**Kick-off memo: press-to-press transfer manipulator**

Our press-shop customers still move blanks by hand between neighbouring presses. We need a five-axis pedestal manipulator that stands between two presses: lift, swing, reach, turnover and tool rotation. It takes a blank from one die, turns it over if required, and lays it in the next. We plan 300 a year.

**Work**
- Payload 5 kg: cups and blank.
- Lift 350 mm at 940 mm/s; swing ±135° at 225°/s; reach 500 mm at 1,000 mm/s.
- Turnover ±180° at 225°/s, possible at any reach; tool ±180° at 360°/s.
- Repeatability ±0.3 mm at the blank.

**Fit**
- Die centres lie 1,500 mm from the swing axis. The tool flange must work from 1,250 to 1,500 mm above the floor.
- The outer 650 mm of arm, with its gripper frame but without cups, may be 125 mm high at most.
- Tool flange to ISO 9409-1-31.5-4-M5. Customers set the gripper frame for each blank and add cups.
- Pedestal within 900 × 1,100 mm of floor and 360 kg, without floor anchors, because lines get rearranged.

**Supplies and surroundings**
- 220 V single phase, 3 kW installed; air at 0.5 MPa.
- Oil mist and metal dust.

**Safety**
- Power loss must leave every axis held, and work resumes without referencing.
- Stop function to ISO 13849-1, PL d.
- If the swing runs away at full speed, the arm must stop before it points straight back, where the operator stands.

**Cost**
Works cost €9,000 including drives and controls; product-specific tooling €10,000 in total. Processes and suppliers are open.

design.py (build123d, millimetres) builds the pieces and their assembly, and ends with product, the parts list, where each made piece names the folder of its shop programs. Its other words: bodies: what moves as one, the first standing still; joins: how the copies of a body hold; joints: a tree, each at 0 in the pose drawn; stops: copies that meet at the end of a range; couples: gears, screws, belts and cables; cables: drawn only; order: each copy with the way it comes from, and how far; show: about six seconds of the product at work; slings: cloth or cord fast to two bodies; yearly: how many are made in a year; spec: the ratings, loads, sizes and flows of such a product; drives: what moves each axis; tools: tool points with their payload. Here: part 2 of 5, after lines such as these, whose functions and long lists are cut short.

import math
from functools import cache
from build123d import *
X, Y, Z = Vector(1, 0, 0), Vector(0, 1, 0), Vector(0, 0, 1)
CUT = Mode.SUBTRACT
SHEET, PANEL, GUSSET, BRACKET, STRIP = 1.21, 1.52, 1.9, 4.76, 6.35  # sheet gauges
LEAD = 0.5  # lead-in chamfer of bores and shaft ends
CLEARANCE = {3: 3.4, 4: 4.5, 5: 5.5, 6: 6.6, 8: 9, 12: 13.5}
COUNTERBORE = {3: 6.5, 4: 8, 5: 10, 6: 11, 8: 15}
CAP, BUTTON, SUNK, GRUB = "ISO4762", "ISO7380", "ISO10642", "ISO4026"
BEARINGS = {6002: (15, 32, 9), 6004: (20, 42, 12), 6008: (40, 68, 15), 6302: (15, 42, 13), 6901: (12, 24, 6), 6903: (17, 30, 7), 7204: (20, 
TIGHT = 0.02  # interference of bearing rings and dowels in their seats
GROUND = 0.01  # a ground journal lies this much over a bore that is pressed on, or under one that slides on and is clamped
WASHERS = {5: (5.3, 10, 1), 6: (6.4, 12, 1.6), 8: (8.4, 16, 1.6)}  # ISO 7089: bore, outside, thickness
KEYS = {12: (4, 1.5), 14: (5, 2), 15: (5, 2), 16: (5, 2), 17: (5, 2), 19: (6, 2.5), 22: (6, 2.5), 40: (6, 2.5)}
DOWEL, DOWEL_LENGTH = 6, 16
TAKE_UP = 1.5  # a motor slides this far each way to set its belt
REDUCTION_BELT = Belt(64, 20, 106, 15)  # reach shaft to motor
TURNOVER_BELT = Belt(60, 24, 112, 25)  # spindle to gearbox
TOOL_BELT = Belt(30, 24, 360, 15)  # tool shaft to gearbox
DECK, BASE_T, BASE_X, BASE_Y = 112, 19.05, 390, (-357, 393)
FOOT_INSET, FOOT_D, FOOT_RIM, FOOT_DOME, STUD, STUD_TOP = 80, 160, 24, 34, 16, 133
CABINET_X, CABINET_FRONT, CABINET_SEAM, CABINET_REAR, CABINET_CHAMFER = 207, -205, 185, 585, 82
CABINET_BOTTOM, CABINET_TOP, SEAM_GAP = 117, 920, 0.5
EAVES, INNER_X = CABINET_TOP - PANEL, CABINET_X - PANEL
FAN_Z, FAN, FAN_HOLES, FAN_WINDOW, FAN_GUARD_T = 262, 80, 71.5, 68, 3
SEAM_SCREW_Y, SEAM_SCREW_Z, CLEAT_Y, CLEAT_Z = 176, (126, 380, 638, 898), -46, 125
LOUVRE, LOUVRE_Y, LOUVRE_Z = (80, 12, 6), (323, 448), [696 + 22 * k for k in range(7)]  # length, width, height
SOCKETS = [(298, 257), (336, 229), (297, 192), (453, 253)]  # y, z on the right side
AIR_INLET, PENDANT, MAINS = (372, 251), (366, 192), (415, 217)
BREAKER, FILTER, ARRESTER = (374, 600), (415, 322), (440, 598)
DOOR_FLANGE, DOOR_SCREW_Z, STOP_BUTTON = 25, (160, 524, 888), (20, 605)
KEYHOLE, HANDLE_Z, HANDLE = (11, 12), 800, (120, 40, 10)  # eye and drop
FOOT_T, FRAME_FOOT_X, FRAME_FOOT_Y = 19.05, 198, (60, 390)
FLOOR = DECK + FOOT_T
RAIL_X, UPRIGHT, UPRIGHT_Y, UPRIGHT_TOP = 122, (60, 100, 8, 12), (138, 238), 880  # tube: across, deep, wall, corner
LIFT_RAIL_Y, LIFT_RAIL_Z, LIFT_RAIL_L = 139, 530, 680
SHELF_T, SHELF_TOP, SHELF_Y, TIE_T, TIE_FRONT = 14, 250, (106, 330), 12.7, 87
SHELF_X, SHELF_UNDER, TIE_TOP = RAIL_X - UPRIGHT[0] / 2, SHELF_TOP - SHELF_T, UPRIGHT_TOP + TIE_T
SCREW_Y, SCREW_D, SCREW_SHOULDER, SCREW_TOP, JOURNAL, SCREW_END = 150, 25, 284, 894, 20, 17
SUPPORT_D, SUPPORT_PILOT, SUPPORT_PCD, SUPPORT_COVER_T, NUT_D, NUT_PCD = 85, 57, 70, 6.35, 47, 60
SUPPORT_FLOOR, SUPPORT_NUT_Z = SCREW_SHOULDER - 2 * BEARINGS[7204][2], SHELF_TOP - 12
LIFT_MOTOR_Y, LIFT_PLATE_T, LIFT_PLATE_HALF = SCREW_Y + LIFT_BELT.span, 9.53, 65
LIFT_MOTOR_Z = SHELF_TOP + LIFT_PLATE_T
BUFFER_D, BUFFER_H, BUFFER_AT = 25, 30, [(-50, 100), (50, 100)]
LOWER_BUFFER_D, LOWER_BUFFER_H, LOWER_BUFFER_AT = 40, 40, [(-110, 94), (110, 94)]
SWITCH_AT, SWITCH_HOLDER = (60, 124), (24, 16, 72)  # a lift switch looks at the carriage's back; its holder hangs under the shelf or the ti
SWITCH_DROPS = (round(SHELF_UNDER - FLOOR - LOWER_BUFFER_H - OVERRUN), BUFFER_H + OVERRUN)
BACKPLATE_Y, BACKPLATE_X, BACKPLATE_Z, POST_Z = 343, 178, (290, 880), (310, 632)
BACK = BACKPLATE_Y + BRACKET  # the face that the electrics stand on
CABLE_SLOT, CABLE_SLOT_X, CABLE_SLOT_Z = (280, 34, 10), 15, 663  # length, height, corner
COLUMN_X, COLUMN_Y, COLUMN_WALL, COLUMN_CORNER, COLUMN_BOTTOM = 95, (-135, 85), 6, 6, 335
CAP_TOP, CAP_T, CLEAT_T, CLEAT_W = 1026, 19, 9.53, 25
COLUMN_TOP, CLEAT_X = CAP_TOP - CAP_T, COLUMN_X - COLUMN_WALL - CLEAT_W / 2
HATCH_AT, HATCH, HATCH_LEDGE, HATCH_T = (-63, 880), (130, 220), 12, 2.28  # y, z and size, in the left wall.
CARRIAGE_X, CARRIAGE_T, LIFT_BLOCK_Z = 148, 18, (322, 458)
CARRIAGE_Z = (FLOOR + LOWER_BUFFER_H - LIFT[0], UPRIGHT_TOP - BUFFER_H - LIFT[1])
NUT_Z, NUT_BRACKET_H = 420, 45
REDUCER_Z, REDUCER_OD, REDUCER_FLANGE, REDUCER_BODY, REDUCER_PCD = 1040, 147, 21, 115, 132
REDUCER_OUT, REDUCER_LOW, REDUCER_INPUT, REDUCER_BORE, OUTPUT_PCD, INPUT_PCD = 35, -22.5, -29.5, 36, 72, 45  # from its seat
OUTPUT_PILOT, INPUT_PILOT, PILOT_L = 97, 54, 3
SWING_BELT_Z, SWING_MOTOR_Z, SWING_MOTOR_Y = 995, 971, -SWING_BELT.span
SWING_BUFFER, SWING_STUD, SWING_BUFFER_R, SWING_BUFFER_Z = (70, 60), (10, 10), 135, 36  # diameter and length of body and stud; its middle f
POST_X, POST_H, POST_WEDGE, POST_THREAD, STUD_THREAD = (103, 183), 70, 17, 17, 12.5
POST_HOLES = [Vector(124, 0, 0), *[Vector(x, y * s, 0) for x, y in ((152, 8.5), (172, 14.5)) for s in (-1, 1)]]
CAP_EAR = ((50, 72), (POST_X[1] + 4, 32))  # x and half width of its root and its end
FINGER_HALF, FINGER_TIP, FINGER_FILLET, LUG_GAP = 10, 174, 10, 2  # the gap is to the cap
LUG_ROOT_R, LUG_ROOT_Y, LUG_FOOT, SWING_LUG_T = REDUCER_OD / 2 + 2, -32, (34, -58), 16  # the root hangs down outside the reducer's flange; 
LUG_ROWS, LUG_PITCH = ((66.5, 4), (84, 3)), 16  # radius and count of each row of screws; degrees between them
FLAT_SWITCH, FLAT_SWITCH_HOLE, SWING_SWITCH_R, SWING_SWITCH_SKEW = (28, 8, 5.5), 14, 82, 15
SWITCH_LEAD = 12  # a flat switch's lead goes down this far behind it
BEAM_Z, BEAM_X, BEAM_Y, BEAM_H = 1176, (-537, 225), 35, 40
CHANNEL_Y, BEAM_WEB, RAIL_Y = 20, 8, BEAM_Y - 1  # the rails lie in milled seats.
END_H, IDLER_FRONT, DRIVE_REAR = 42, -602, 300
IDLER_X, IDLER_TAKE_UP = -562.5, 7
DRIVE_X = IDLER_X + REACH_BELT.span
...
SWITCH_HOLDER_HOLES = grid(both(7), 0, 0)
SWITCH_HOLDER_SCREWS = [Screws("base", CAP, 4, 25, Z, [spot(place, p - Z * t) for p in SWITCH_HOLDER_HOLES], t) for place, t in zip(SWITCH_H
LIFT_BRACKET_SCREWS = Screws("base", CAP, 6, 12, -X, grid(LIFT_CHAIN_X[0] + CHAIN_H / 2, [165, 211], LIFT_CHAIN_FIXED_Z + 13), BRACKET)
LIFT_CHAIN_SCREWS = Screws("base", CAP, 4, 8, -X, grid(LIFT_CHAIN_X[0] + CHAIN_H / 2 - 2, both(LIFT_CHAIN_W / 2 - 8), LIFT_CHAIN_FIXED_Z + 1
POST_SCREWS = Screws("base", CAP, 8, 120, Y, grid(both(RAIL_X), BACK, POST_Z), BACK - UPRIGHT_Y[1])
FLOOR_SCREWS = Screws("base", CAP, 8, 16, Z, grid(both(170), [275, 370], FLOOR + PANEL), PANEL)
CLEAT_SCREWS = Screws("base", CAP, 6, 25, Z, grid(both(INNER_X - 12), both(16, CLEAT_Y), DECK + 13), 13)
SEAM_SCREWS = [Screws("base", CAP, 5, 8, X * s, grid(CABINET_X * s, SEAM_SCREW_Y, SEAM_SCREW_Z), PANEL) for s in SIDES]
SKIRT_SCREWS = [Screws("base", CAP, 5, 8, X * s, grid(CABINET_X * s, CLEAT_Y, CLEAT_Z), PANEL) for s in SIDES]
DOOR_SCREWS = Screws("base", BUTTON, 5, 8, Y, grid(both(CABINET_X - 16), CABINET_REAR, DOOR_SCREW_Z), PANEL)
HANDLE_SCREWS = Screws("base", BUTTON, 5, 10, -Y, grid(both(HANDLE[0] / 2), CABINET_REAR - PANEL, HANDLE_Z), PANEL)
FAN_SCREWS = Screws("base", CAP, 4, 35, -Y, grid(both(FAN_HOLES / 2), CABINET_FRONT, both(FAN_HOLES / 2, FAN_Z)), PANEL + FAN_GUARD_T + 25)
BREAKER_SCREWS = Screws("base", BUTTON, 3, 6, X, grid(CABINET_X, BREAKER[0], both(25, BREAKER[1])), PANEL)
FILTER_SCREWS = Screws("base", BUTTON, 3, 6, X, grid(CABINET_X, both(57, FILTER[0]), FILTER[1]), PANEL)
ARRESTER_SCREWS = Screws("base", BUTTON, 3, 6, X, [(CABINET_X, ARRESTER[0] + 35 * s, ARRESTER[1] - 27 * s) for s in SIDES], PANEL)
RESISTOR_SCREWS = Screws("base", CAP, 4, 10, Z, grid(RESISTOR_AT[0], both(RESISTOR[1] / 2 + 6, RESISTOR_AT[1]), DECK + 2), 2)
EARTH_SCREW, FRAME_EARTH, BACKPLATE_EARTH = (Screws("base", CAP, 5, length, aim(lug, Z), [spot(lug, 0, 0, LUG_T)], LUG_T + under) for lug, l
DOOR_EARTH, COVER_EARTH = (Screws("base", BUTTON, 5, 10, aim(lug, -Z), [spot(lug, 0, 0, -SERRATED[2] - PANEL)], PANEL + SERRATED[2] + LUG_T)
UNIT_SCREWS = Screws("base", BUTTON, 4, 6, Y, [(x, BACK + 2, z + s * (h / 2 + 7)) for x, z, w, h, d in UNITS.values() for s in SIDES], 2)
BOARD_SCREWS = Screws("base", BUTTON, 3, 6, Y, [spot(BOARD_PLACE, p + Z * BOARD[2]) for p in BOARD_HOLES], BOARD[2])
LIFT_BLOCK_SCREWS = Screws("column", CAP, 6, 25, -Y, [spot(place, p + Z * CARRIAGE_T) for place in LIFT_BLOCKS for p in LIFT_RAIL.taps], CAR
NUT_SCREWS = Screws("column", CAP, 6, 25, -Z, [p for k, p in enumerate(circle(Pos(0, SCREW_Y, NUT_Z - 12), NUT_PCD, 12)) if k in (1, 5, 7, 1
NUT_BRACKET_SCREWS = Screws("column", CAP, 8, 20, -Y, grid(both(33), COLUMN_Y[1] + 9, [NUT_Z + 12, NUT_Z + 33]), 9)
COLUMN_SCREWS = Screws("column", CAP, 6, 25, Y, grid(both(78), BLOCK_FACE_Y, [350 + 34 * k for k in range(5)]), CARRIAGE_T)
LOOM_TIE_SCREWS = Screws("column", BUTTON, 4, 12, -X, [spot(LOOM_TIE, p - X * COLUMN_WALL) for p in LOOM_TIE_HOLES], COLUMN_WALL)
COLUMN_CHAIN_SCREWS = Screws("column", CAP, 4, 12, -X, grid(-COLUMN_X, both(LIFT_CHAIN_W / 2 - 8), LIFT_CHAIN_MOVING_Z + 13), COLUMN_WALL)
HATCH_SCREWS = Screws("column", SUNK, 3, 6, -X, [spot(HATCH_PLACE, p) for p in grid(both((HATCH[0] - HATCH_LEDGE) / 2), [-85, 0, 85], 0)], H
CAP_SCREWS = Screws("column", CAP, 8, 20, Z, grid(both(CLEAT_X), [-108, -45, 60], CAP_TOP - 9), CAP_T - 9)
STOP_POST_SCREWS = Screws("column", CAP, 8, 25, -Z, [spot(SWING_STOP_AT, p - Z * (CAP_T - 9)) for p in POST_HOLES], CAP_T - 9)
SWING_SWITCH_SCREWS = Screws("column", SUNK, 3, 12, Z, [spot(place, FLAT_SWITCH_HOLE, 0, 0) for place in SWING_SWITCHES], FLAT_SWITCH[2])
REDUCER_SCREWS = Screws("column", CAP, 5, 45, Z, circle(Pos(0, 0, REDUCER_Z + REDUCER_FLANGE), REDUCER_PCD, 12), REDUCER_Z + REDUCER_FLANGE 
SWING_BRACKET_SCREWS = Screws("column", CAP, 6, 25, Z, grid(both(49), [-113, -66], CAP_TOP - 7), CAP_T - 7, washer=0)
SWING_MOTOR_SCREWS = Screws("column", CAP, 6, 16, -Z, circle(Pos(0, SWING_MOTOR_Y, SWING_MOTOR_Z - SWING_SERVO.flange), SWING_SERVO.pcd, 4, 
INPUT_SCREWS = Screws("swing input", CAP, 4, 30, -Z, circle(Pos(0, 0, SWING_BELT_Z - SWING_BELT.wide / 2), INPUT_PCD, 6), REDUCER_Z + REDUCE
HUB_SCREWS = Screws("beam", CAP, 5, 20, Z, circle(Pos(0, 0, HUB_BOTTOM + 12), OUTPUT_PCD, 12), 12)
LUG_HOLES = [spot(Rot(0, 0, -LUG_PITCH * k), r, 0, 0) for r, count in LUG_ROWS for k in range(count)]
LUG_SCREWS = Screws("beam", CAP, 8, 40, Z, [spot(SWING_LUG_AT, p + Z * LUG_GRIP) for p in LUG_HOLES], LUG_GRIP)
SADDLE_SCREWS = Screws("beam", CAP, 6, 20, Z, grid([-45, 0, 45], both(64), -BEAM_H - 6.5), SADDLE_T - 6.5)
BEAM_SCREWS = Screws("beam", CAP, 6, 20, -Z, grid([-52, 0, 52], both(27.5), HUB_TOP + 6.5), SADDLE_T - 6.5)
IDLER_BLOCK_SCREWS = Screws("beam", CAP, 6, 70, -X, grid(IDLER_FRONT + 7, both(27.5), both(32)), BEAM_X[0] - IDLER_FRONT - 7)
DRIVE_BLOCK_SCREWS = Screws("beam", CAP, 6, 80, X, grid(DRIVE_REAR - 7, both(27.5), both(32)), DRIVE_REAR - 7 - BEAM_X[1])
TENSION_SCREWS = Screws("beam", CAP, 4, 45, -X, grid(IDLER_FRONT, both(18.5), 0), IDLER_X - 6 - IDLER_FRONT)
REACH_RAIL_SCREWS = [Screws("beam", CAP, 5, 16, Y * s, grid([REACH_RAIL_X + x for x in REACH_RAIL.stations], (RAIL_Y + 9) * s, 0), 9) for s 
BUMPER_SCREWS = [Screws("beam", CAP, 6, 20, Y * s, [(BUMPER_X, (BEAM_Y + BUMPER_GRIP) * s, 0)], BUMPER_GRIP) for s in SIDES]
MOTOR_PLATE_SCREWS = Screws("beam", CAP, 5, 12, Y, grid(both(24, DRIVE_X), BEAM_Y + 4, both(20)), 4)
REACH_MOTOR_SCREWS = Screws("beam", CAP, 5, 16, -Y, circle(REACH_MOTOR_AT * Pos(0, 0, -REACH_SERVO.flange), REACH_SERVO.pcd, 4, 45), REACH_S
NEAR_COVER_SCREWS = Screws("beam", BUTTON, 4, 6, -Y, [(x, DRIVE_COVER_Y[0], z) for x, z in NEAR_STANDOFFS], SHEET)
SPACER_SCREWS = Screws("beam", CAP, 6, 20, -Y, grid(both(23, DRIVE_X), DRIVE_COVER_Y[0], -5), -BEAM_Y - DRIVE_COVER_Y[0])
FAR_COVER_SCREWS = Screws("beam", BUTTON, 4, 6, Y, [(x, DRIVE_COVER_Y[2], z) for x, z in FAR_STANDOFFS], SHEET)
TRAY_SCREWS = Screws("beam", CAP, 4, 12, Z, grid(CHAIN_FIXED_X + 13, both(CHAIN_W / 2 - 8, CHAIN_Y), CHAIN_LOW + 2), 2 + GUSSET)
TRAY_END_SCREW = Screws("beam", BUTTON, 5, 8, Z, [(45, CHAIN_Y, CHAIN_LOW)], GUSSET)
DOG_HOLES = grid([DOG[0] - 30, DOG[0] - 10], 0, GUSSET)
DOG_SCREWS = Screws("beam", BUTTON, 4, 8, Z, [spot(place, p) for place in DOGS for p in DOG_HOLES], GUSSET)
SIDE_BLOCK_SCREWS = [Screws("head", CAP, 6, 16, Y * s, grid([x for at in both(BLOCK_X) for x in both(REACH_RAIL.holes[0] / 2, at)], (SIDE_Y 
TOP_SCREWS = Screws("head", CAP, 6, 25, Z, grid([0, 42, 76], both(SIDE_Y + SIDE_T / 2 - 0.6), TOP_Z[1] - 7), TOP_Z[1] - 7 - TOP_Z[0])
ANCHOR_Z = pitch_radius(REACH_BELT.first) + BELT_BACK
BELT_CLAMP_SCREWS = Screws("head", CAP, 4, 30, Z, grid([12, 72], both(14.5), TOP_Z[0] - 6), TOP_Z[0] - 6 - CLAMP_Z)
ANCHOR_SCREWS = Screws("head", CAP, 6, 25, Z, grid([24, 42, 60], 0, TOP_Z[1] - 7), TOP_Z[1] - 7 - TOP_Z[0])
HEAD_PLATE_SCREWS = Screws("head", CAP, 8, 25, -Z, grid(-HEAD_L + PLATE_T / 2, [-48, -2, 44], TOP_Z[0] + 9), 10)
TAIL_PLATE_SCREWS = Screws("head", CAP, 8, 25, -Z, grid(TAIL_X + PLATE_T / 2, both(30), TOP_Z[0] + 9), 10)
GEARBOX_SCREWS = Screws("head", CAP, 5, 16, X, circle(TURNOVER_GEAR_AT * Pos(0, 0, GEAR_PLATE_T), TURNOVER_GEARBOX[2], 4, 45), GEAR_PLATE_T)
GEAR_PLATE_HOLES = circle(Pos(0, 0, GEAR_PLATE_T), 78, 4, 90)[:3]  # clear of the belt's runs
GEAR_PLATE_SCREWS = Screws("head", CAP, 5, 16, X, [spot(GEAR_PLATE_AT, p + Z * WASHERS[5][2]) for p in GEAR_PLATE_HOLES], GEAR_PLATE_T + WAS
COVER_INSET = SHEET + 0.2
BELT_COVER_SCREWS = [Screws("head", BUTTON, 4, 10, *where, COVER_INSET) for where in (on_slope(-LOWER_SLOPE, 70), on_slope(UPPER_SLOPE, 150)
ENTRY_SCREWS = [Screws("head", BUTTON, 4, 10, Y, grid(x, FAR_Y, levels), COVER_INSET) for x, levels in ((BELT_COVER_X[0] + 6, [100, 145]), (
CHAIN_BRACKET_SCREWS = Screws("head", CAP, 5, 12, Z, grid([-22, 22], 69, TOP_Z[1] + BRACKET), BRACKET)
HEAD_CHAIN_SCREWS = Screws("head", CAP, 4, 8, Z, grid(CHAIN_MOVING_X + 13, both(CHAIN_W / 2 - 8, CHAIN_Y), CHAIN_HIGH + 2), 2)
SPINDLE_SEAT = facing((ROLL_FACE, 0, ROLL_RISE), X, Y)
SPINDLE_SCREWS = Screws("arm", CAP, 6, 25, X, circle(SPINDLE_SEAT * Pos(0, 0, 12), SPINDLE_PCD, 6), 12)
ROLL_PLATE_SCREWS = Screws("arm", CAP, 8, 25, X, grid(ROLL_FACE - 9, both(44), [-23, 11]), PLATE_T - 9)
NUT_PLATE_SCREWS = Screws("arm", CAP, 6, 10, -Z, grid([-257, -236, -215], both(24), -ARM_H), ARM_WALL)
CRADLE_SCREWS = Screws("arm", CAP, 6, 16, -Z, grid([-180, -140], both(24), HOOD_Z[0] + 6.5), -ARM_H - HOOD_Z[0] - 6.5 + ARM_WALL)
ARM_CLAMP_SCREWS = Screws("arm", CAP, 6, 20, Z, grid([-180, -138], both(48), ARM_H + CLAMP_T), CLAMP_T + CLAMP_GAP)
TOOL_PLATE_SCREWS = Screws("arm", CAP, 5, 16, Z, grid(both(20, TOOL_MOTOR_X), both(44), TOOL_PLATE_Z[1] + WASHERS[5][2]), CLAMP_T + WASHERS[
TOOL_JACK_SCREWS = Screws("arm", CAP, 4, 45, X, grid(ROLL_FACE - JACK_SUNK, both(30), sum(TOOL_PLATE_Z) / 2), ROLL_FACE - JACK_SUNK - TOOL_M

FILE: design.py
TOOL_GEAR_SCREWS = Screws("arm", BUTTON, 4, 10, -Z, circle(Pos(TOOL_MOTOR_X, 0, TOOL_PLATE_Z[0]), TOOL_GEARBOX[2], 4, 45), CLAMP_T - PILOT_L)
TOOL_OUTPUT_SCREWS = Screws("tool output", CAP, 4, 30, -Z, circle(Pos(TOOL_MOTOR_X, 0, -TOOL_BELT.wide / 2), TOOL_OUTPUT[1], 4, 45), TOOL_BELT.wide)
GENERATOR_SCREWS = Screws("arm", CAP, 4, 10, Z, [spot(GENERATOR_AT, p) for p in GENERATOR_HOLES], 3)
HOOD_SCREWS = [Screws("arm", BUTTON, 4, 8, Y * s, grid([-182, -26], HOOD_Y * s, -22), HOOD_Y - CRADLE_Y) for s in SIDES]
PORT_SCREWS = Screws("arm", BUTTON, 4, 10, X, [(SHEET - HOOD_L, PORT_Y + 9 * s, PORT_Z + 11 * s) for s in SIDES], SHEET)
TIP_SIDE_SCREW = Screws("arm", BUTTON, 4, 10, -Y, [(ARM_TIP + 4.5, -ARM_Y, 0)], ARM_WALL + TIP_FIT)
TIP_SCREWS = [Screws("arm", BUTTON, 4, 10, Z * s, grid(TIP_REAR - 8, both(16), ARM_H * s), ARM_WALL + TIP_FIT) for s in SIDES]
GUARD_T = 8
GUARD_SCREWS = Screws("arm", CAP, 4, 12, Y, grid([ARM_TIP + 12, TIP_REAR - 18], ARM_Y + 3.5, 15), 3.5 + ARM_WALL + TIP_FIT)

SHAFT_SCREW = Screws("tool", BUTTON, 5, 10, Z, [(0, 0, TOOL_SHAFT_TOP + 1.2)], 1.4)
FLANGE_SCREWS = Screws("tool", CAP, 5, 16, -Z, circle(Pos(0, 0, SPINE_Z + 5), TOOL_PCD, 4, 45), SPINE_T - 5)
FLANGE_PIN_AT = Vector(TOOL_PCD / 2, 0, TOOL_FLANGE_Z)
SPIDER_SCREWS = Screws("tool", CAP, 6, 16, -Z, grid([SPIDER_X + 33, SPIDER_X + 47], 0, SPINE_Z - SPIDER_T + 6), SPIDER_T - 6)
BAR_SCREWS = Screws("tool", CAP, 6, 20, -Z, [spot(place, x, 0, -SPIDER_T) for place in BAR_PLACES for x in BAR_HOLES], SPIDER_T)
HOLDER_T, HOLDER_HOLES = 6, both(12)
HOLDER_SCREWS = Screws("tool", CAP, 5, 25, -Z, [spot(HOLDER, x, 0, -HOLDER_T) for x in HOLDER_HOLES], HOLDER_T + BAR[2] + WASHERS[5][2], washer=HOLDER_T + BAR[2])
# One set screw on the key of each pulley; the tool pulley is clamped by its shaft's end screw instead.
SET_SCREWS = {name: Screws(body, GRUB, 4, 4, X, [(shaft / 2 + KEYS[shaft][1] + 4, 0, 0)], 0, place) for name, (place, teeth, belt, shaft, body) in PULLEYS.items() if name != "Tool pulley"}

COLUMN_PINS = Dowels("column", "Lift carriage-1", -Y, grid(both(55), COLUMN_Y[1], 470))
CAP_PINS = [Dowels("column", f"Column cleat-{k + 1}", Z, grid(x, 8, COLUMN_TOP)) for k, x in enumerate(both(CLEAT_X))]
OUTPUT_PIN = Dowels("beam", "Swing hub-1", -Z, circle(Pos(0, 0, HUB_BOTTOM), OUTPUT_PCD, 1, 105))
HUB_PINS = Dowels("beam", "Swing hub-1", Z, [Vector(22 * s, 64 * s, HUB_TOP) for s in SIDES])
SADDLE_PINS = Dowels("beam", "Beam-1", -Z, [Vector(26 * s, 27.5 * s, -BEAM_H) for s in SIDES])
IDLER_PINS = Dowels("beam", "Beam-1", -X, [Vector(BEAM_X[0], 27.5 * s, 20 * s) for s in SIDES])
DRIVE_PINS = Dowels("beam", "Beam-1", X, [Vector(BEAM_X[1], 27.5 * s, -18 * s) for s in SIDES])
HEAD_PINS = Dowels("head", "Carriage top-1", Z, grid(-HEAD_L + PLATE_T / 2, [-25, 21], TOP_Z[1]))
TAIL_PINS = Dowels("head", "Tail plate-1", -Z, grid(TAIL_X + PLATE_T / 2, both(14), TOP_Z[1]))
CRADLE_PINS = Dowels("arm", "Arm cradle-1", X, grid(CRADLE_X[1], both(52), -6))


# ================================================================ made pieces: base and lift frame
def make_base_plate():
    with BuildPart() as plate:
        block(BASE_X, BASE_Y, (DECK - BASE_T, DECK))
        fillet(plate.edges().filter_by(Axis.Z), 3)
        tap([p + Z * DECK for p in FEET], Z, STUD, BASE_T, blind=False)
        for screws in (FRAME_BOLTS, CLEAT_SCREWS, EARTH_SCREW):
            screws.tap(BASE_T)
        RESISTOR_SCREWS.tap()
    return plate.part


def make_frame_foot():
    with BuildPart() as foot:
        block(FRAME_FOOT_X, FRAME_FOOT_Y, (DECK, FLOOR))
        fillet(foot.edges().filter_by(Axis.Z), 6)
        FRAME_BOLTS.clear()
        FLOOR_SCREWS.tap(FOOT_T)
        FRAME_EARTH.tap(FOOT_T)
        tap([(*p, FLOOR) for p in LOWER_BUFFER_AT], Z, 8, FOOT_T, blind=False)
    return foot.part


def make_frame_upright():
    across, deep, wall, corner = UPRIGHT
    with BuildPart() as upright:
        with BuildSketch(Plane(origin=(0, UPRIGHT_Y[0] + deep / 2, FLOOR))):
            RectangleRounded(across, deep, corner)
            RectangleRounded(across - 2 * wall, deep - 2 * wall, corner - wall, mode=CUT)
        extrude(amount=UPRIGHT_TOP - FLOOR)
        pocket((0, UPRIGHT_Y[0], LIFT_RAIL_Z), -Y, Z, LIFT_RAIL_L + 16, LIFT_RAIL.width + 0.1, 7, LIFT_RAIL_Y - UPRIGHT_Y[0])  # the rail's seat
        tap(grid(0, LIFT_RAIL_Y, [LIFT_RAIL_Z + s for s in LIFT_RAIL.stations]), -Y, LIFT_RAIL.m, wall, blind=False)
        tap(grid(0, UPRIGHT_Y[1], POST_Z), Y, POST_SCREWS.m, wall, blind=False)
        tap([(-across / 2, p.Y, p.Z) for p in LIFT_BRACKET_SCREWS.points], -X, LIFT_BRACKET_SCREWS.m, wall, blind=False)  # these also vent the tube
    return upright.part


def make_drive_shelf():  # faced and bored with the rails' seats, once the frame is welded
    with BuildPart() as shelf:
        block(SHELF_X, SHELF_Y, (SHELF_UNDER, SHELF_TOP))
        fillet(shelf.edges().filter_by(Axis.Z), 6)
        bore((0, SCREW_Y, SHELF_TOP), Z, SUPPORT_PILOT + 0.04, SHELF_T)
        drill([(0, LIFT_MOTOR_Y, SHELF_TOP)], Z, 76, SHELF_T)  # the motor's pulley passes
        SUPPORT_SCREWS.tap(SHELF_T)
        LIFT_PLATE_SCREWS.slot(Y)
        TENSION_BAR_SCREWS.tap()
        SWITCH_HOLDER_SCREWS[0].clear()
    return shelf.part


def make_lift_motor_plate():  # slides on the shelf to set the belt
    with BuildPart() as plate:
        block(SHELF_X - 2, tuple(both(LIFT_PLATE_HALF, LIFT_MOTOR_Y)), (SHELF_TOP, LIFT_MOTOR_Z))
        fillet(plate.edges().filter_by(Axis.Z), 5)
        bore((0, LIFT_MOTOR_Y, LIFT_MOTOR_Z), Z, LIFT_SERVO.pilot + 0.04, LIFT_PLATE_T)
        LIFT_MOTOR_SCREWS.tap(LIFT_PLATE_T)
        LIFT_PLATE_SCREWS.tap(LIFT_PLATE_T)
        LIFT_JACK_SCREWS.tap()
    return plate.part


def make_tension_bar():  # its jack screws draw the lift motor back
    with BuildPart() as bar:
        block(46, (SHELF_Y[1], SHELF_Y[1] + STRIP), (SHELF_UNDER, LIFT_MOTOR_Z + 3))
        fillet(bar.edges().filter_by(Axis.Y), 3)
        TENSION_BAR_SCREWS.clear()
        LIFT_JACK_SCREWS.clear()
    return bar.part


def make_switch_holder():
    wide, deep, high = SWITCH_HOLDER
    with BuildPart() as holder:
        block(wide / 2, deep / 2, (0, high))
        tap(grid(0, deep / 2, SWITCH_DROPS), Y, 8, deep, blind=False)  # M8 x 1
        tap(SWITCH_HOLDER_HOLES, -Z, 4, 14)
    return holder.part


def make_frame_tie():
    with BuildPart() as tie:
        block(RAIL_X + UPRIGHT[0] / 2, UPRIGHT_Y, (UPRIGHT_TOP, TIE_TOP))
        block(SHELF_X - 6, (TIE_FRONT, UPRIGHT_Y[0]), (UPRIGHT_TOP, TIE_TOP))  # the blocks slide onto their rails beside this tongue
        fillet(tie.edges().filter_by(Axis.Z), 6)
        pocket((0, TIE_FRONT, TIE_TOP), Z, Y, 2 * (SCREW_Y - TIE_FRONT + 14), 28, 14, TIE_T)  # the ball screw comes in from the front
        TOP_CAP_SCREWS.tap(TIE_T)
        tap([(*p, TIE_TOP) for p in BUFFER_AT], Z, 6, TIE_T, blind=False)
        SWITCH_HOLDER_SCREWS[1].clear()
    return tie.part


def make_top_bearing_cap():
    ring, top = (BEARINGS[6004][1] + TIGHT) / 2, SCREW_TOP + BEARINGS[6004][2] + 1 - TIE_TOP  # the greased outer ring slides, so that the screw can grow with its warmth
    with BuildPart() as cap:
        turned([(ring, 0, LEAD), (38, 0, LEAD), (38, 17, LEAD), (18, 17, LEAD), (18, top), (ring, top)])
        holes = [p - Vector(0, SCREW_Y, TIE_TOP) for p in TOP_CAP_SCREWS.points]
        drill(holes, Z, CLEARANCE[6], TOP_CAP_SCREWS.grip)
        rod(holes, Z, COUNTERBORE[6], 7, CUT)
    return cap.part


def make_screw_bearing_housing():  # holds the angular contact pair that carries the column's weight
    ring, pilot, rim, floor, top = (BEARINGS[7204][1] - TIGHT) / 2, SUPPORT_PILOT / 2, SUPPORT_D / 2, SUPPORT_FLOOR - SHELF_TOP, SCREW_SHOULDER - SHELF_TOP
    with BuildPart() as housing:
        turned([(20, -6, LEAD), (pilot, -6, LEAD), (pilot, 0), (rim, 0, LEAD), (rim, top, LEAD), (ring, top, LEAD), (ring, floor), (20, floor)])
        rod(circle(BASE, SUPPORT_PCD, 4, 45), Z, CLEARANCE[6], top, CUT)
    return housing.part


def make_screw_bearing_cover():
    with BuildPart() as cover:
        turned([(20, 0), (SUPPORT_D / 2, 0), (SUPPORT_D / 2, SUPPORT_COVER_T), (20, SUPPORT_COVER_T)])
        rod(circle(BASE, SUPPORT_PCD, 4, 45), Z, CLEARANCE[6], SUPPORT_COVER_T, CUT)
    return cover.part


def make_screw_collar():
    return spacer(JOURNAL + 0.1, 27, SUPPORT_FLOOR - SUPPORT_NUT_Z - 6)


def make_lift_chain_bracket():
    face = LIFT_CHAIN_X[0] + CHAIN_H / 2
    with BuildPart() as bracket:
        block((face, face + BRACKET), (-LIFT_CHAIN_W / 2 - 3, UPRIGHT_Y[1] - 12), (LIFT_CHAIN_FIXED_Z - 15, LIFT_CHAIN_FIXED_Z + 35))
        fillet(bracket.edges().filter_by(Axis.X), 4)
        LIFT_BRACKET_SCREWS.clear()
        LIFT_CHAIN_SCREWS.tap(BRACKET)
    return bracket.part


# ================================================================ made pieces: cabinet
def make_front_cover():
    x, c, seam = CABINET_X, CABINET_CHAMFER, CABINET_SEAM - SEAM_GAP
    with BuildPart() as cover:
        folded(Plane.XY.offset(CABINET_BOTTOM), [(-x, seam), (-x, CABINET_FRONT + c), (c - x, CABINET_FRONT), (x - c, CABINET_FRONT), (x, CABINET_FRONT + c), (x, seam)], PANEL, EAVES - CABINET_BOTTOM)
        pocket((0, CABINET_FRONT, FAN_Z), -Y, X, FAN_WINDOW, FAN_WINDOW, 7, PANEL)
        for screws in (FAN_SCREWS, COVER_EARTH, *SEAM_SCREWS, *SKIRT_SCREWS):
            screws.clear()
    return cover.part


def column_gap(gap):
    """The opening round the column in plan, open to the rear."""
    x, y = COLUMN_X + gap, COLUMN_Y[0] - gap
    return [(-x, y), (x, y), (x, CABINET_REAR), (-x, CABINET_REAR)]


def make_front_roof():
    x, c, seam = CABINET_X, CABINET_CHAMFER, CABINET_SEAM - SEAM_GAP
    with BuildPart() as roof:
        prism(Plane.XY.offset(EAVES), [(-x, seam), (-x, CABINET_FRONT + c), (c - x, CABINET_FRONT), (x - c, CABINET_FRONT), (x, CABINET_FRONT + c), (x, seam)], PANEL)
        fillet(roof.edges().filter_by(Axis.Z).sort_by(Axis.Y)[:4], 2 * PANEL)
        prism(Plane.XY.offset(EAVES), column_gap(3), PANEL, 6, CUT)
    return roof.part


def make_column_wiper():
    with BuildPart() as wiper:
        block(COLUMN_X + 22, (COLUMN_Y[0] - 22, COLUMN_Y[1] - 5), (EAVES - 3, EAVES))
        prism(Plane.XY.offset(EAVES - 3), column_gap(-0.5), 3, COLUMN_CORNER, CUT)  # it presses on the column
    return wiper.part


def make_rear_roof():
    with BuildPart() as roof:
        block(CABINET_X, (CABINET_SEAM, CABINET_REAR - PANEL), (EAVES, CABINET_TOP))
        block(COLUMN_X + 3 - SEAM_GAP, (COLUMN_Y[1] + 3, CABINET_SEAM), (EAVES, CABINET_TOP))  # tongue that closes the gap behind the column
    return roof.part


def side_louvres(side):
    return [facing(p, X * side, Y * side) for p in grid(CABINET_X * side, LOUVRE_Y, LOUVRE_Z)]

def side_panel(side, vented):
    x, rear = CABINET_X * side, CABINET_REAR - PANEL
    with BuildPart() as panel:
        folded(Plane.XY.offset(FLOOR), [(x, CABINET_SEAM), (x, rear), (x - DOOR_FLANGE * side, rear)][::side], PANEL, EAVES - FLOOR)
        drill([p - Y * PANEL for p in DOOR_SCREWS.points if p.X * side > 0], Y, 6.4, PANEL)  # for M5 clinch nuts
        if side > 0:
            drill([(x, y, z) for y, z in (*SOCKETS, AIR_INLET, PENDANT)], X, 16.2, PANEL)
            drill([(x, *MAINS)], X, 20.2, PANEL)
            block((x - PANEL, x), tuple(both(7, BREAKER[0])), tuple(both(16, BREAKER[1])), CUT)
            for screws in (BREAKER_SCREWS, FILTER_SCREWS, ARRESTER_SCREWS):
                screws.clear()
        if vented:
            louvres(side_louvres(side), LOUVRE, PANEL)
    return panel.part


def make_right_panel(vented=True):
    return side_panel(1, vented)


def make_left_panel(vented=True):
    return side_panel(-1, vented)


def make_box_floor():
    with BuildPart() as floor:
        block(INNER_X, (UPRIGHT_Y[1] + 14, CABINET_REAR - 2 * PANEL), (FLOOR, FLOOR + PANEL))
        chamfer(floor.edges().filter_by(Axis.Z).group_by(Axis.Y)[-1], 2)
        FLOOR_SCREWS.clear()
        FRAME_EARTH.clear()
    return floor.part


def make_seam_strip():
    with BuildPart() as strip:
        block(STRIP / 2, (SEAM_SCREW_Y - 11, CABINET_SEAM + 20), (CABINET_BOTTOM, EAVES - 6))
        tap(grid(STRIP / 2, SEAM_SCREW_Y, SEAM_SCREW_Z), X, 5, STRIP, blind=False)
    return strip.part


def make_rear_door():
    eye, drop = KEYHOLE
    with BuildPart() as door:
        block(CABINET_X, (CABINET_REAR - PANEL, CABINET_REAR), (FLOOR, CABINET_TOP))
        fillet(door.edges().filter_by(Axis.Y), 3)
        for screws in (DOOR_SCREWS, DOOR_EARTH, HANDLE_SCREWS):
            screws.clear()
        for point in (p for p in DOOR_SCREWS.points if p.Z == DOOR_SCREW_Z[-1]):  # it hangs on its top screws by keyholes
            slot(point - Z * drop / 2, Y, Z, CLEARANCE[DOOR_SCREWS.m], PANEL, drop / 2)
            drill([point - Z * drop], Y, eye, PANEL)
        drill([(STOP_BUTTON[0], CABINET_REAR, STOP_BUTTON[1])], Y, 22.3, PANEL)
    return door.part


def make_cover_cleat():
    with BuildPart() as cleat:
        block((-24, 0), 26, (0, 20))
        holes = [p - Vector(INNER_X, CLEAT_Y, DECK) for p in CLEAT_SCREWS.points if p.X > 0]
        drill(holes, Z, CLEARANCE[6], CLEAT_SCREWS.grip)
        rod(holes, Z, COUNTERBORE[6], 7, CUT)
        tap([(0, 0, CLEAT_Z - DECK)], X, 5, 9)
    return cleat.part


def make_backplate():
    with BuildPart() as plate:
        block(BACKPLATE_X, (BACKPLATE_Y, BACK), BACKPLATE_Z)
        fillet(plate.edges().filter_by(Axis.Y), 5)
        POST_SCREWS.clear()
        UNIT_SCREWS.tap(BRACKET)
        BACKPLATE_EARTH.tap(BRACKET)
        tap(BOARD_SCREWS.at(BOARD[2] + BOARD_STANDOFF), Y, 3, BRACKET, blind=False)
        pocket((CABLE_SLOT_X, BACK, CABLE_SLOT_Z), Y, X, *CABLE_SLOT, BRACKET)  # cable way
    return plate.part


def make_backplate_post():
    with BuildPart() as post:
        turned([(5, 0), (10, 0), (10, BACKPLATE_Y - UPRIGHT_Y[1]), (5, BACKPLATE_Y - UPRIGHT_Y[1])])
    return post.part


def make_interface_board():
    with BuildPart() as board:
        block(BOARD[0] / 2, BOARD[1] / 2, (0, BOARD[2]))
        rod(BOARD_HOLES, Z, 3.2, BOARD[2], CUT)
    return board.part


# ================================================================ made pieces: column and swing
def make_lift_carriage():
    with BuildPart() as carriage:
        block(CARRIAGE_X, (COLUMN_Y[1], BLOCK_FACE_Y), CARRIAGE_Z)
        LIFT_BLOCK_SCREWS.clear()
        COLUMN_SCREWS.clear()
        NUT_BRACKET_SCREWS.clear(9)
        COLUMN_PINS.ream(True, CARRIAGE_T)
    return carriage.part


def make_nut_bracket():
    with BuildPart() as bracket:
        block(45, (BLOCK_FACE_Y, SCREW_Y + 32), (NUT_Z, NUT_Z + NUT_BRACKET_H))
        chamfer(bracket.edges().filter_by(Axis.Z).group_by(Axis.Y)[-1], 10)
        bore((0, SCREW_Y, NUT_Z), -Z, NUT_D + 0.04, NUT_BRACKET_H)
        NUT_SCREWS.tap()
        NUT_BRACKET_SCREWS.tap()
    return bracket.part


def make_column():  # a box of four plates, welded and ground; drawn and sawn as one section
    wide, deep = 2 * COLUMN_X, COLUMN_Y[1] - COLUMN_Y[0]
    with BuildPart() as column:
        with BuildSketch(Plane(origin=(0, sum(COLUMN_Y) / 2, COLUMN_BOTTOM))):
            RectangleRounded(wide, deep, COLUMN_CORNER)
            Rectangle(wide - 2 * COLUMN_WALL, deep - 2 * COLUMN_WALL, mode=CUT)
        extrude(amount=COLUMN_TOP - COLUMN_BOTTOM)
        COLUMN_SCREWS.tap(COLUMN_WALL)
        COLUMN_CHAIN_SCREWS.clear()
        LOOM_TIE_SCREWS.clear()
        COLUMN_PINS.ream(False, COLUMN_WALL)
        pocket(HATCH_PLACE.position, -X, Y, *HATCH, HATCH_LEDGE, HATCH_T)  # to the swing motor, its plugs and its belt
        pocket(HATCH_PLACE.position, -X, Y, *(side - 2 * HATCH_LEDGE for side in HATCH), HATCH_LEDGE, COLUMN_WALL)
        HATCH_SCREWS.tap(COLUMN_WALL - HATCH_T)
    return column.part


def make_column_hatch():  # lies flush, since it passes the wiper
    with BuildPart() as hatch:
        with BuildSketch(Plane(HATCH_PLACE)):
            RectangleRounded(*(side - 2 * SEAM_GAP for side in HATCH), HATCH_LEDGE - SEAM_GAP)
        extrude(amount=-HATCH_T)
        HATCH_SCREWS.clear()
    return hatch.part


def make_column_cleat():
    with BuildPart() as cleat:
        block(CLEAT_W / 2, (COLUMN_Y[0] + 14, COLUMN_Y[1] - 12), (-CLEAT_T, 0))
        tap([(0, p.Y, 0) for p in CAP_SCREWS.points if p.X > 0], Z, CAP_SCREWS.m, CLEAT_T, blind=False)
        bore((0, CAP_PINS[0].points[0].Y, 0), Z, DOWEL - TIGHT, CLEAT_T)
    return cleat.part


def make_column_cap():
    with BuildPart() as cap:
        block(COLUMN_X, COLUMN_Y, (COLUMN_TOP, CAP_TOP))
        prism(Plane(SWING_STOP_AT).offset(-CAP_T), [(x, -y) for x, y in CAP_EAR] + list(CAP_EAR[::-1]), CAP_T)  # the ear under the swing stop
        fillet(cap.edges().filter_by(Axis.Z), COLUMN_CORNER)
        bore((0, 0, CAP_TOP), Z, REDUCER_BODY + 0.05, CAP_T)
        REDUCER_SCREWS.tap(CAP_T)
        CAP_SCREWS.clear(9)
        SWING_BRACKET_SCREWS.slot(Y, 7)  # the swing belt is set from outside
        STOP_POST_SCREWS.clear(9)
        long, wide, high = FLAT_SWITCH
        for place in SWING_SWITCHES:  # a bed for each switch, and a way into the column for its lead
            pocket(spot(place, (SWITCH_TAIL + SWITCH_LEAD) / 2, 0, 0), Z, aim(place, X), long + SWITCH_LEAD + 10, wide + 0.3, 2.5, high)
            slot(spot(place, SWITCH_TAIL + SWITCH_LEAD - 4, 0, 0), Z, aim(place, X), 6, CAP_T + high, 4)
        SWING_SWITCH_SCREWS.tap()
        for pin in CAP_PINS:
            pin.ream(False)
    return cap.part


def post_half(x):
    """Half the swing stop's width, so far from the swing axis."""
    wedge = math.radians(POST_WEDGE)
    return x * math.tan(wedge) - POST_SEAT / math.cos(wedge)


def make_swing_stop():  # a wedge on the cap's ear, with a buffer on each flank
    flank = [(x, post_half(x)) for x in POST_X]
    with BuildPart() as post:
        prism(Plane.XY, [(x, -y) for x, y in flank] + flank[::-1], POST_H)
        tap(POST_HOLES, -Z, STOP_POST_SCREWS.m, POST_THREAD)
        for place in POST_FLANKS:  # the two holes meet in the middle
            tap([place.position], aim(place, Z), SWING_STUD[0], STUD_THREAD)
    return post.part


def make_swing_lug():  # its foot lies under the hub; its finger meets the buffers and its root works the switches
    high = BEAM_Z + HUB_SHOULDER - CAP_TOP - LUG_GAP
    with BuildPart() as lug:
        with BuildSketch() as plan:
            Circle(HUB_D / 2)
            with Locations(LUG_FOOT):
                Rectangle(HUB_D, FINGER_HALF - LUG_FOOT[1], align=Align.MIN, mode=Mode.INTERSECT)
            Rectangle(FINGER_TIP, 2 * FINGER_HALF, align=(Align.MIN, Align.CENTER))
            Circle(REDUCER_BODY / 2 + 0.3, mode=CUT)
            fillet(plan.vertices().sort_by_distance((HUB_D / 2, -FINGER_HALF))[0], FINGER_FILLET)
            fillet(plan.vertices().group_by(Axis.X)[-1], 3)
        extrude(amount=-high)
        drill([(0, 0, -SWING_LUG_T)], Z, 2 * LUG_ROOT_R, high)
        block(HUB_D, (LUG_ROOT_Y, -HUB_D), (-SWING_LUG_T, -high), CUT)
        inner = LUG_ROWS[0][1]
        tap(LUG_HOLES[:inner], Z, LUG_SCREWS.m, SWING_LUG_T, blind=False)
        for hole in LUG_HOLES[inner:]:
            tap([hole], Z, LUG_SCREWS.m, SWING_LUG_T, blind=hole.Y > LUG_ROOT_Y)
    return lug.part


def make_swing_spacer():
    inner, outer, high = REDUCER_BODY / 2 + 0.05, REDUCER_PCD / 2 + 4.5, REDUCER_Z - CAP_TOP
    with BuildPart() as spacer:
        turned([(inner, 0, LEAD), (outer, 0, LEAD), (outer, high, LEAD), (inner, high, LEAD)])
        rod(circle(BASE, REDUCER_PCD, 12), Z, CLEARANCE[5], high, CUT)
    return spacer.part


def make_swing_motor_bracket():
    with BuildPart() as bracket:
        block(58, tuple(both(40, SWING_MOTOR_Y)), (SWING_MOTOR_Z, COLUMN_TOP))
        block(39, tuple(both(40, SWING_MOTOR_Y)), (SWING_MOTOR_Z + 10, COLUMN_TOP), CUT)
        bore((0, SWING_MOTOR_Y, SWING_MOTOR_Z), -Z, SWING_SERVO.pilot + 0.04, 10)
        SWING_MOTOR_SCREWS.tap(10)
        SWING_BRACKET_SCREWS.tap()
    return bracket.part


def make_swing_hub():
    inner, neck, rim = CABLE_TUBE[0] / 2, REDUCER_BODY / 2, HUB_D / 2
    pilot, skirt = OUTPUT_PILOT / 2 + TIGHT, HUB_BOTTOM - PILOT_L  # the skirt centres it on the reducer's output
    with BuildPart() as hub:
        turned([(inner, HUB_BOTTOM + 3), (25, HUB_BOTTOM + 3), (25, HUB_BOTTOM, LEAD), (pilot, HUB_BOTTOM), (pilot, skirt, LEAD), (neck, skirt, LEAD),
                (neck, HUB_SHOULDER), (rim, HUB_SHOULDER, 1), (rim, HUB_TOP, 1), (inner + LEAD, HUB_TOP),
                (inner + LEAD, DUCT_FLOOR), (inner, DUCT_FLOOR - 3 * LEAD)])  # a shallow lead-in for the cable tube's barb
        pocket((rim, 0, HUB_TOP), Z, X, HUB_D + DUCT_W, DUCT_W, DUCT_W / 2, HUB_TOP - DUCT_FLOOR)  # cable duct to the rear
        HUB_SCREWS.clear(HUB_TOP - HUB_BOTTOM)
        LUG_SCREWS.clear(9)
        SADDLE_SCREWS.tap()
        HUB_PINS.ream(True)
        OUTPUT_PIN.ream(True)
    return hub.part


BARB_Z = HUB_BOTTOM + 2.8


def make_cable_tube():  # keeps the cables off the fast shaft
    outer, inner, low = CABLE_TUBE[0] / 2, CABLE_TUBE[1] / 2, SWING_MOTOR_Z - BEAM_Z
    with BuildPart() as tube:
        turned([(inner, low, LEAD), (outer - 0.2, low, LEAD), (outer - 0.2, BARB_Z - 3), (outer + 0.4, BARB_Z - 0.6), (outer + 0.4, BARB_Z),
                (outer + TIGHT, BARB_Z), (outer + TIGHT, DUCT_FLOOR), (21, DUCT_FLOOR), (21, DUCT_FLOOR + 3, LEAD), (inner, DUCT_FLOOR + 3, 2)])
    return tube.part


# ================================================================ made pieces: beam and reach drive
def make_saddle():
    with BuildPart() as saddle:
        block(SADDLE_X, SADDLE_Y, (HUB_TOP, -BEAM_H))
        chamfer(saddle.edges().filter_by(Axis.Z), 8)
        pocket((0, 114, -BEAM_H), Z, X, 90, 44, 12, SADDLE_T)  # lightens the arm that carries the chain tray
        SADDLE_SCREWS.clear(6.5)
        BEAM_SCREWS.clear(6.5)
        TRAY_SCREWS.tap(SADDLE_T)
        TRAY_END_SCREW.tap(SADDLE_T)
        HUB_PINS.ream(False, SADDLE_T)
        SADDLE_PINS.ream(False, SADDLE_T)
    return saddle.part


def rail_seats(corner):
    """The reach rails' seats, which run from the beam on into the idler block; their lower walls bear the rails."""
    for side in SIDES:
        pocket((REACH_RAIL_X, BEAM_Y * side, 0), Y * side, X, REACH_RAIL_L + 2 * corner + 1, REACH_RAIL.width + 0.1, corner, BEAM_Y - RAIL_Y)


def make_beam():
    with BuildPart() as beam:
        with BuildSketch(Plane.YZ.offset(BEAM_X[0])) as section:
            Rectangle(2 * BEAM_Y, 2 * BEAM_H)
            with Locations((0, BEAM_WEB / 2)):  # the belt's upper run
                Rectangle(2 * CHANNEL_Y, BEAM_H, align=(Align.CENTER, Align.MIN), mode=CUT)
            with Locations((0, -BEAM_WEB / 2)):  # its return
                Rectangle(2 * CHANNEL_Y, BEAM_H - 1.5 * BEAM_WEB, align=(Align.CENTER, Align.MAX), mode=CUT)
            fillet(section.vertices(), 1)
        extrude(amount=BEAM_X[1] - BEAM_X[0])
        rail_seats(7)
        for screws in (*REACH_RAIL_SCREWS, BEAM_SCREWS, IDLER_BLOCK_SCREWS, DRIVE_BLOCK_SCREWS, DOG_SCREWS):
            screws.tap()
        for pins in (SADDLE_PINS, IDLER_PINS, DRIVE_PINS):
            pins.ream(True)
    return beam.part


def make_switch_dog():
    with BuildPart() as dog:
        block((0, DOG[0]), DOG[1] / 2, (0, GUSSET))
        fillet(dog.edges().filter_by(Axis.Z), 1)
        drill(DOG_HOLES, Z, CLEARANCE[4], GUSSET)
    return dog.part


def make_idler_block():
    travel = BEAM_X[0] - IDLER_X + IDLER_TAKE_UP
    with BuildPart() as end:
        block((IDLER_FRONT, BEAM_X[0]), BEAM_Y, END_H)
        pocket((BEAM_X[0], 0, 0), X, Z, PULLEY_ROOM, 28, 7, travel + 22)  # room for the idler and its belt at the end of their travel
        pocket((BEAM_X[0], 0, 0), X, Y, 55, 12.1, 4.2, travel + 6)  # its axle slides here
        rail_seats(3.5)
        IDLER_BLOCK_SCREWS.clear(7)
        TENSION_SCREWS.clear()
        for side, bumper in zip(SIDES, BUMPER_SCREWS):
            tap([(REACH_RAIL_X + REACH_RAIL.stations[0], RAIL_Y * side, 0)], Y * side, 5, 6.5, blind=False)
            bumper.tap()
        tap([(BEAM_X[0], 0, REACH_BUFFER_Z)], X, 6, 14)
        IDLER_PINS.ream(False)
    return end.part


def make_idler_axle():
    with BuildPart() as axle:
        turned([(0, -23), (5.99, -23, LEAD), (5.99, 23, LEAD), (0, 23)])
        tap([(6, 0, p.Y) for p in TENSION_SCREWS.points], X, TENSION_SCREWS.m, 12, blind=False)
    return axle.part


def make_drive_block():
    with BuildPart() as end:
        block((BEAM_X[1], DRIVE_REAR), BEAM_Y, END_H)
        pocket((BEAM_X[1], 0, 0), -X, Z, PULLEY_ROOM, DRIVE_POCKET, 8.5, DRIVE_X - BEAM_X[1] + PULLEY_ROOM / 2)
        seat((DRIVE_X, BEAM_Y, 0), Y, 6302)  # both seats are bored from the far side; the motor plate holds this ring
        seat((DRIVE_X, REACH_SHOULDERS[0], 0), Y, 6002)
        DRIVE_BLOCK_SCREWS.clear(7)
        MOTOR_PLATE_SCREWS.tap()
        SPACER_SCREWS.tap()
        tap([(BEAM_X[1], 0, REACH_BUFFER_Z)], -X, 6, 14)
        DRIVE_PINS.ream(False)
    return end.part


def keyway(shaft, z, length):
    """A round-ended keyway on the +x side of a shaft along z."""
    wide, proud = KEYS[shaft]
    pocket((shaft / 2, 0, z), X, Z, length, wide, wide / 2, wide - proud)


def make_reach_shaft():
    journal, stub, (near, far) = (BEARINGS[6002][0] + GROUND) / 2, (BEARINGS[6302][0] - TIGHT) / 2, REACH_SHOULDERS
    start, end = near - BEARINGS[6002][2], REDUCTION_Y + REDUCTION_BELT.wide / 2
    with BuildPart() as shaft:
        turned([(0, start), (journal, start, LEAD), (journal, near), (REACH_SHAFT_D / 2, near, 0.3), (REACH_SHAFT_D / 2, far, 0.3), (journal, far), (journal, BEAM_Y), (stub, BEAM_Y + 1), (stub, end, LEAD), (0, end)])
        keyway(REACH_SHAFT_D, 0, 16)
        keyway(15, REDUCTION_Y, 16)
    return shaft.part


def make_reach_motor_plate():
    face = BEAM_Y + MOTOR_PLATE_T
    with BuildPart() as plate:
        block((FAR_COVER_FRONT + 2, DRIVE_COVER_X[1] - 2), (BEAM_Y, face), (DRIVE_COVER_Z[0] + 2, DRIVE_COVER_Z[1] - 2))  # with the far cover it shuts the belt in
        chamfer(plate.edges().filter_by(Axis.Y), 5)
        drill([(DRIVE_X, face, 0)], Y, 35, MOTOR_PLATE_T)
        slot((REACH_MOTOR_X, face, 0), Y, X, REACH_SERVO.pilot + 0.6, MOTOR_PLATE_T)
        MOTOR_PLATE_SCREWS.clear(MOTOR_PLATE_T)
        REACH_MOTOR_SCREWS.slot(X)
        for nut in REACH_MOTOR_SCREWS.at(REACH_MOTOR_SCREWS.grip):  # the nuts slide with the motor and can't turn
            slot((nut.X, face, nut.Z), Y, X, 8.2, face - nut.Y, 2 * TAKE_UP)
        tap([(x, face, z) for x, z in NEAR_STANDOFFS + FAR_STANDOFFS], Y, 4, MOTOR_PLATE_T, blind=False)
    return plate.part


def drive_cover(x0, y, way, open_end):
    x1, (z0, z1) = DRIVE_COVER_X[1], DRIVE_COVER_Z
    tray(Plane(origin=((x0 + x1) / 2, y, (z0 + z1) / 2), x_dir=X, z_dir=way), x1 - x0, z1 - z0, abs(DRIVE_COVER_Y[1] - y) - SEAM_GAP / 2, SHEET, open_end)


def make_near_drive_cover():
    with BuildPart() as cover:
        drive_cover(DRIVE_COVER_X[0], DRIVE_COVER_Y[0], Y, True)
        pocket((REACH_MOTOR_X, DRIVE_COVER_Y[0], 0), -Y, X, MOTOR_BOX[0] - 8, MOTOR_BOX[1] - 8, 4, SHEET)
        NEAR_COVER_SCREWS.clear()
        SPACER_SCREWS.clear()
    return cover.part


def make_far_drive_cover():
    with BuildPart() as cover:
        drive_cover(FAR_COVER_FRONT, DRIVE_COVER_Y[2], -Y, False)
        FAR_COVER_SCREWS.clear()
    return cover.part


BOX_LOUVRES = [facing((0, 0, z), -Y, X) for z in (-19, 0, 19)]


def make_motor_box(vented=True):
    with BuildPart() as box:
        tray(Plane(origin=(0, 0, 0), x_dir=X, z_dir=Y), *MOTOR_BOX, SHEET)
        if vented:
            louvres(BOX_LOUVRES, SMALL_LOUVRE, SHEET)
    return box.part


def make_chain_tray():
    near, far = both(CHAIN_W / 2 + 6, CHAIN_Y)
    with BuildPart() as channel:
        folded(Plane.YZ.offset(TRAY_X[0]), [(near, 16 - BEAM_H), (near, -BEAM_H), (far, -BEAM_H), (far, 16 - BEAM_H)], GUSSET, TRAY_X[1] - TRAY_X[0])
        TRAY_SCREWS.clear()
        TRAY_END_SCREW.clear()
    return channel.part


# ================================================================ made pieces: head
def make_carriage_top():
    with BuildPart() as top:
        block(HEAD_L, SIDE_Y + SIDE_T, TOP_Z)
        for screws in (TOP_SCREWS, ANCHOR_SCREWS):
            screws.clear(7)
        for screws in (HEAD_PLATE_SCREWS, TAIL_PLATE_SCREWS):
            screws.clear(9)
        CHAIN_BRACKET_SCREWS.tap(TOP_Z[1] - TOP_Z[0])
        tap([(*HEAD_SWITCH_AT, TOP_Z[1])], Z, 8, TOP_Z[1] - TOP_Z[0], blind=False)  # M8 x 1
        HEAD_PINS.ream(True)
        TAIL_PINS.ream(False, TOP_Z[1] - TOP_Z[0])
    return top.part


def make_carriage_side():
    with BuildPart() as side:
        block(HEAD_L, (SIDE_Y, SIDE_Y + SIDE_T), (SIDE_BOTTOM, TOP_Z[0]))
        SIDE_BLOCK_SCREWS[1].clear(SIDE_T)
        far = [p for p in TOP_SCREWS.at(TOP_SCREWS.grip) if p.Y > 0]
        tap(far + [Vector(-p.X, p.Y, p.Z) for p in far if p.X], Z, TOP_SCREWS.m, 15)  # tapped alike toward both ends, so that one piece serves both sides
    return side.part


def make_belt_anchor():
    with BuildPart() as anchor:
        block(ANCHOR_X, CHANNEL_Y - 1, (ANCHOR_Z, TOP_Z[0]))
        BELT_CLAMP_SCREWS.clear(6)
        ANCHOR_SCREWS.tap()
    return anchor.part


def teardrop(x, thickness, inset, bottom):
    """A plate of the belt cover's outline."""
    with BuildSketch(Plane.YZ.offset(x)) as shape:
        Polygon(*cover_outline(inset, bottom)[::-1], align=None)
        fillet(shape.vertices().sort_by(Axis.X)[0], NOSE_R - inset)
        fillet(shape.vertices().sort_by(Axis.Y)[-1], 20 - inset)
    extrude(shape.sketch, amount=thickness, dir=X)

def make_head_plate():
    with BuildPart() as plate:
        teardrop(-HEAD_L, PLATE_T, COVER_INSET, TOP_Z[1])
        seat((-HEAD_L, 0, ROLL_Z), -X, 6008)
        slot(GEAR_PLATE_AT.position, X, aim(GEAR_PLATE_AT, X), TURNOVER_SERVO.size + 0.6, PLATE_T)  # the gearbox slides in it
        bore((-HEAD_L, *CABLE_HOLE), -X, 30, PLATE_T)
        for screws in (HEAD_PLATE_SCREWS, GEAR_PLATE_SCREWS, *BELT_COVER_SCREWS, ENTRY_SCREWS[0]):
            screws.tap()
        HEAD_PINS.ream(False)
    return plate.part


def make_gear_plate():  # carries the turnover gearbox and slides on the head plate to set the belt
    with BuildPart() as plate:
        with BuildSketch(), Locations((-3, 0)):
            SlotOverall(98, 92)
        extrude(amount=GEAR_PLATE_T)
        bore((0, 0, 0), -Z, TURNOVER_GEARBOX[1] + 0.04, GEAR_PLATE_T)
        drill([spot(GEAR_PLATE_AT.inverse(), p) for p in GEARBOX_SCREWS.points], Z, CLEARANCE[5], GEAR_PLATE_T)
        for point in GEAR_PLATE_HOLES:
            slot(point, Z, X, CLEARANCE[5], GEAR_PLATE_T)
    return plate.part


def make_tail_plate():
    with BuildPart() as plate:
        block((TAIL_X, TAIL_X + PLATE_T), (-46, FAR_Y - COVER_INSET), (TOP_Z[1], ROLL_Z + 46))
        chamfer(plate.edges().filter_by(Axis.X).group_by(Axis.Z)[-1], 24)
        seat((TAIL_X + PLATE_T, 0, ROLL_Z), X, 6008)
        TAIL_PLATE_SCREWS.tap()
        ENTRY_SCREWS[1].tap()
        TAIL_PINS.ream(True)
    return plate.part


COVER_HOLE = (COVER_LANE, FAR_Y, CHAIN_HIGH + CHAIN_H / 2)


def make_entry_panel():  # stays on the head with the cables when the belt cover is drawn off
    with BuildPart() as panel:
        block((BELT_COVER_X[0], BELT_COVER_X[1] - SHEET - SEAM_GAP), (FAR_Y - SHEET, FAR_Y), (TOP_Z[1] + 2, ENTRY_TOP))
        drill([COVER_HOLE], Y, 40, SHEET)
        for screws in ENTRY_SCREWS:
            screws.clear()
    return panel.part


def make_belt_cover():
    corners = [(FAR_Y, ENTRY_TOP + SEAM_GAP)] + cover_outline(0, TOP_Z[1] + 2)[2::-1]
    with BuildPart() as cover:
        folded(Plane.YZ.offset(BELT_COVER_X[0]), corners, SHEET, BELT_COVER_X[1] - SHEET - BELT_COVER_X[0], [20 - SHEET, NOSE_R - SHEET])
        for screws in BELT_COVER_SCREWS:
            screws.clear()
    return cover.part


def make_belt_cover_end():
    with BuildPart() as end:
        teardrop(BELT_COVER_X[1] - SHEET, SHEET, 0, TOP_Z[1] + 2)
    return end.part


def make_chain_bracket():
    under = CHAIN_HIGH - BRACKET
    with BuildPart() as bracket:
        folded(Plane.YZ.offset(-32), [(FAR_Y + 2, TOP_Z[1]), (CHAIN_Y - 40, TOP_Z[1]), (CHAIN_Y - 40, under), (CHAIN_Y + CHAIN_W / 2, under)], BRACKET, 70)
        CHAIN_BRACKET_SCREWS.clear()
        HEAD_CHAIN_SCREWS.tap(BRACKET)
    return bracket.part


# ================================================================ made pieces: arm
def on_spindle(x):
    """The spindle's z at a head x."""
    return x - ARM_X - ROLL_FACE


SPINDLE_KEY_TURN = 90 - MOTOR_RISE  # the key lies square to the belt's run
SPINDLE_THREAD = (on_spindle(TAIL_X + PLATE_T) + 2, on_spindle(TAIL_X + PLATE_T) + 12)  # M40 x 1.5


def make_spindle():
    inner, crest, flange, (start, end) = SPINDLE_BORE / 2, BEARINGS[6008][0] / 2, SPINDLE_FLANGE / 2, SPINDLE_THREAD
    journal = crest - GROUND / 2
    with BuildPart() as spindle:
        turned([(inner, -PILOT_L, LEAD), (SPINDLE_PILOT / 2 - 0.02, -PILOT_L, LEAD), (SPINDLE_PILOT / 2 - 0.02, 0), (flange, 0, LEAD), (flange, 12, LEAD), (23.5, 12), (23.5, on_spindle(-HEAD_L), LEAD),
                (journal, on_spindle(-HEAD_L)), (journal, start - 3), (crest - 1.1, start - 3), (crest - 1.1, start), (crest, start), (crest, end, 1.2), (inner, end, LEAD)])
        rod(circle(Rot(0, 0, -SPINDLE_KEY_TURN), SPINDLE_PCD, 6), Z, CLEARANCE[6], 12, CUT)
        keyway(40, on_spindle(TURNOVER_BELT_X), 20)
    return spindle.part


def spacer(bore_d, outside, length):
    parted = (0.3,) if length > 5 else ()  # a short ring is parted off finished; the tumbler breaks those edges
    with BuildPart() as ring:
        turned([(bore_d / 2, 0, *parted), (outside / 2, 0, *parted), (outside / 2, length, 0.3), (bore_d / 2, length, 0.3)])
    return ring.part


FRONT_SPACER = (BEARINGS[6008][2] - HEAD_L, TURNOVER_BELT_X - TURNOVER_BELT.wide / 2)  # head x
REAR_SPACER = (TURNOVER_BELT_X + TURNOVER_BELT.wide / 2, TAIL_X + PLATE_T - BEARINGS[6008][2])


def make_front_spacer():
    return spacer(40.1, 47, FRONT_SPACER[1] - FRONT_SPACER[0])


def make_rear_spacer():
    return spacer(40.1, 47, REAR_SPACER[1] - REAR_SPACER[0])


def make_upper_spacer():  # the end screw draws both spacers, the pulley and the inner rings against the shaft's shoulder
    return spacer(12.1, 15.5, TIP_SLOT - TOOL_BELT.wide / 2)


def make_lower_spacer():
    return spacer(17.1, 21, TIP_H - BEARINGS[6903][2] - TOOL_BELT.wide / 2)


def make_roll_plate():  # hangs the cradle from the spindle's flange
    with BuildPart() as plate:
        block((CRADLE_X[1], ROLL_FACE), CRADLE_Y, (HOOD_Z[0], 2 * ROLL_RISE))
        chamfer(plate.edges().filter_by(Axis.X).group_by(Axis.Z)[-1], 36)
        bore(SPINDLE_SEAT.position, X, SPINDLE_PILOT, PLATE_T)
        SPINDLE_SCREWS.tap(PLATE_T)
        ROLL_PLATE_SCREWS.clear(9)
        TOOL_JACK_SCREWS.clear(JACK_SUNK)
        CRADLE_PINS.ream(False)
    return plate.part
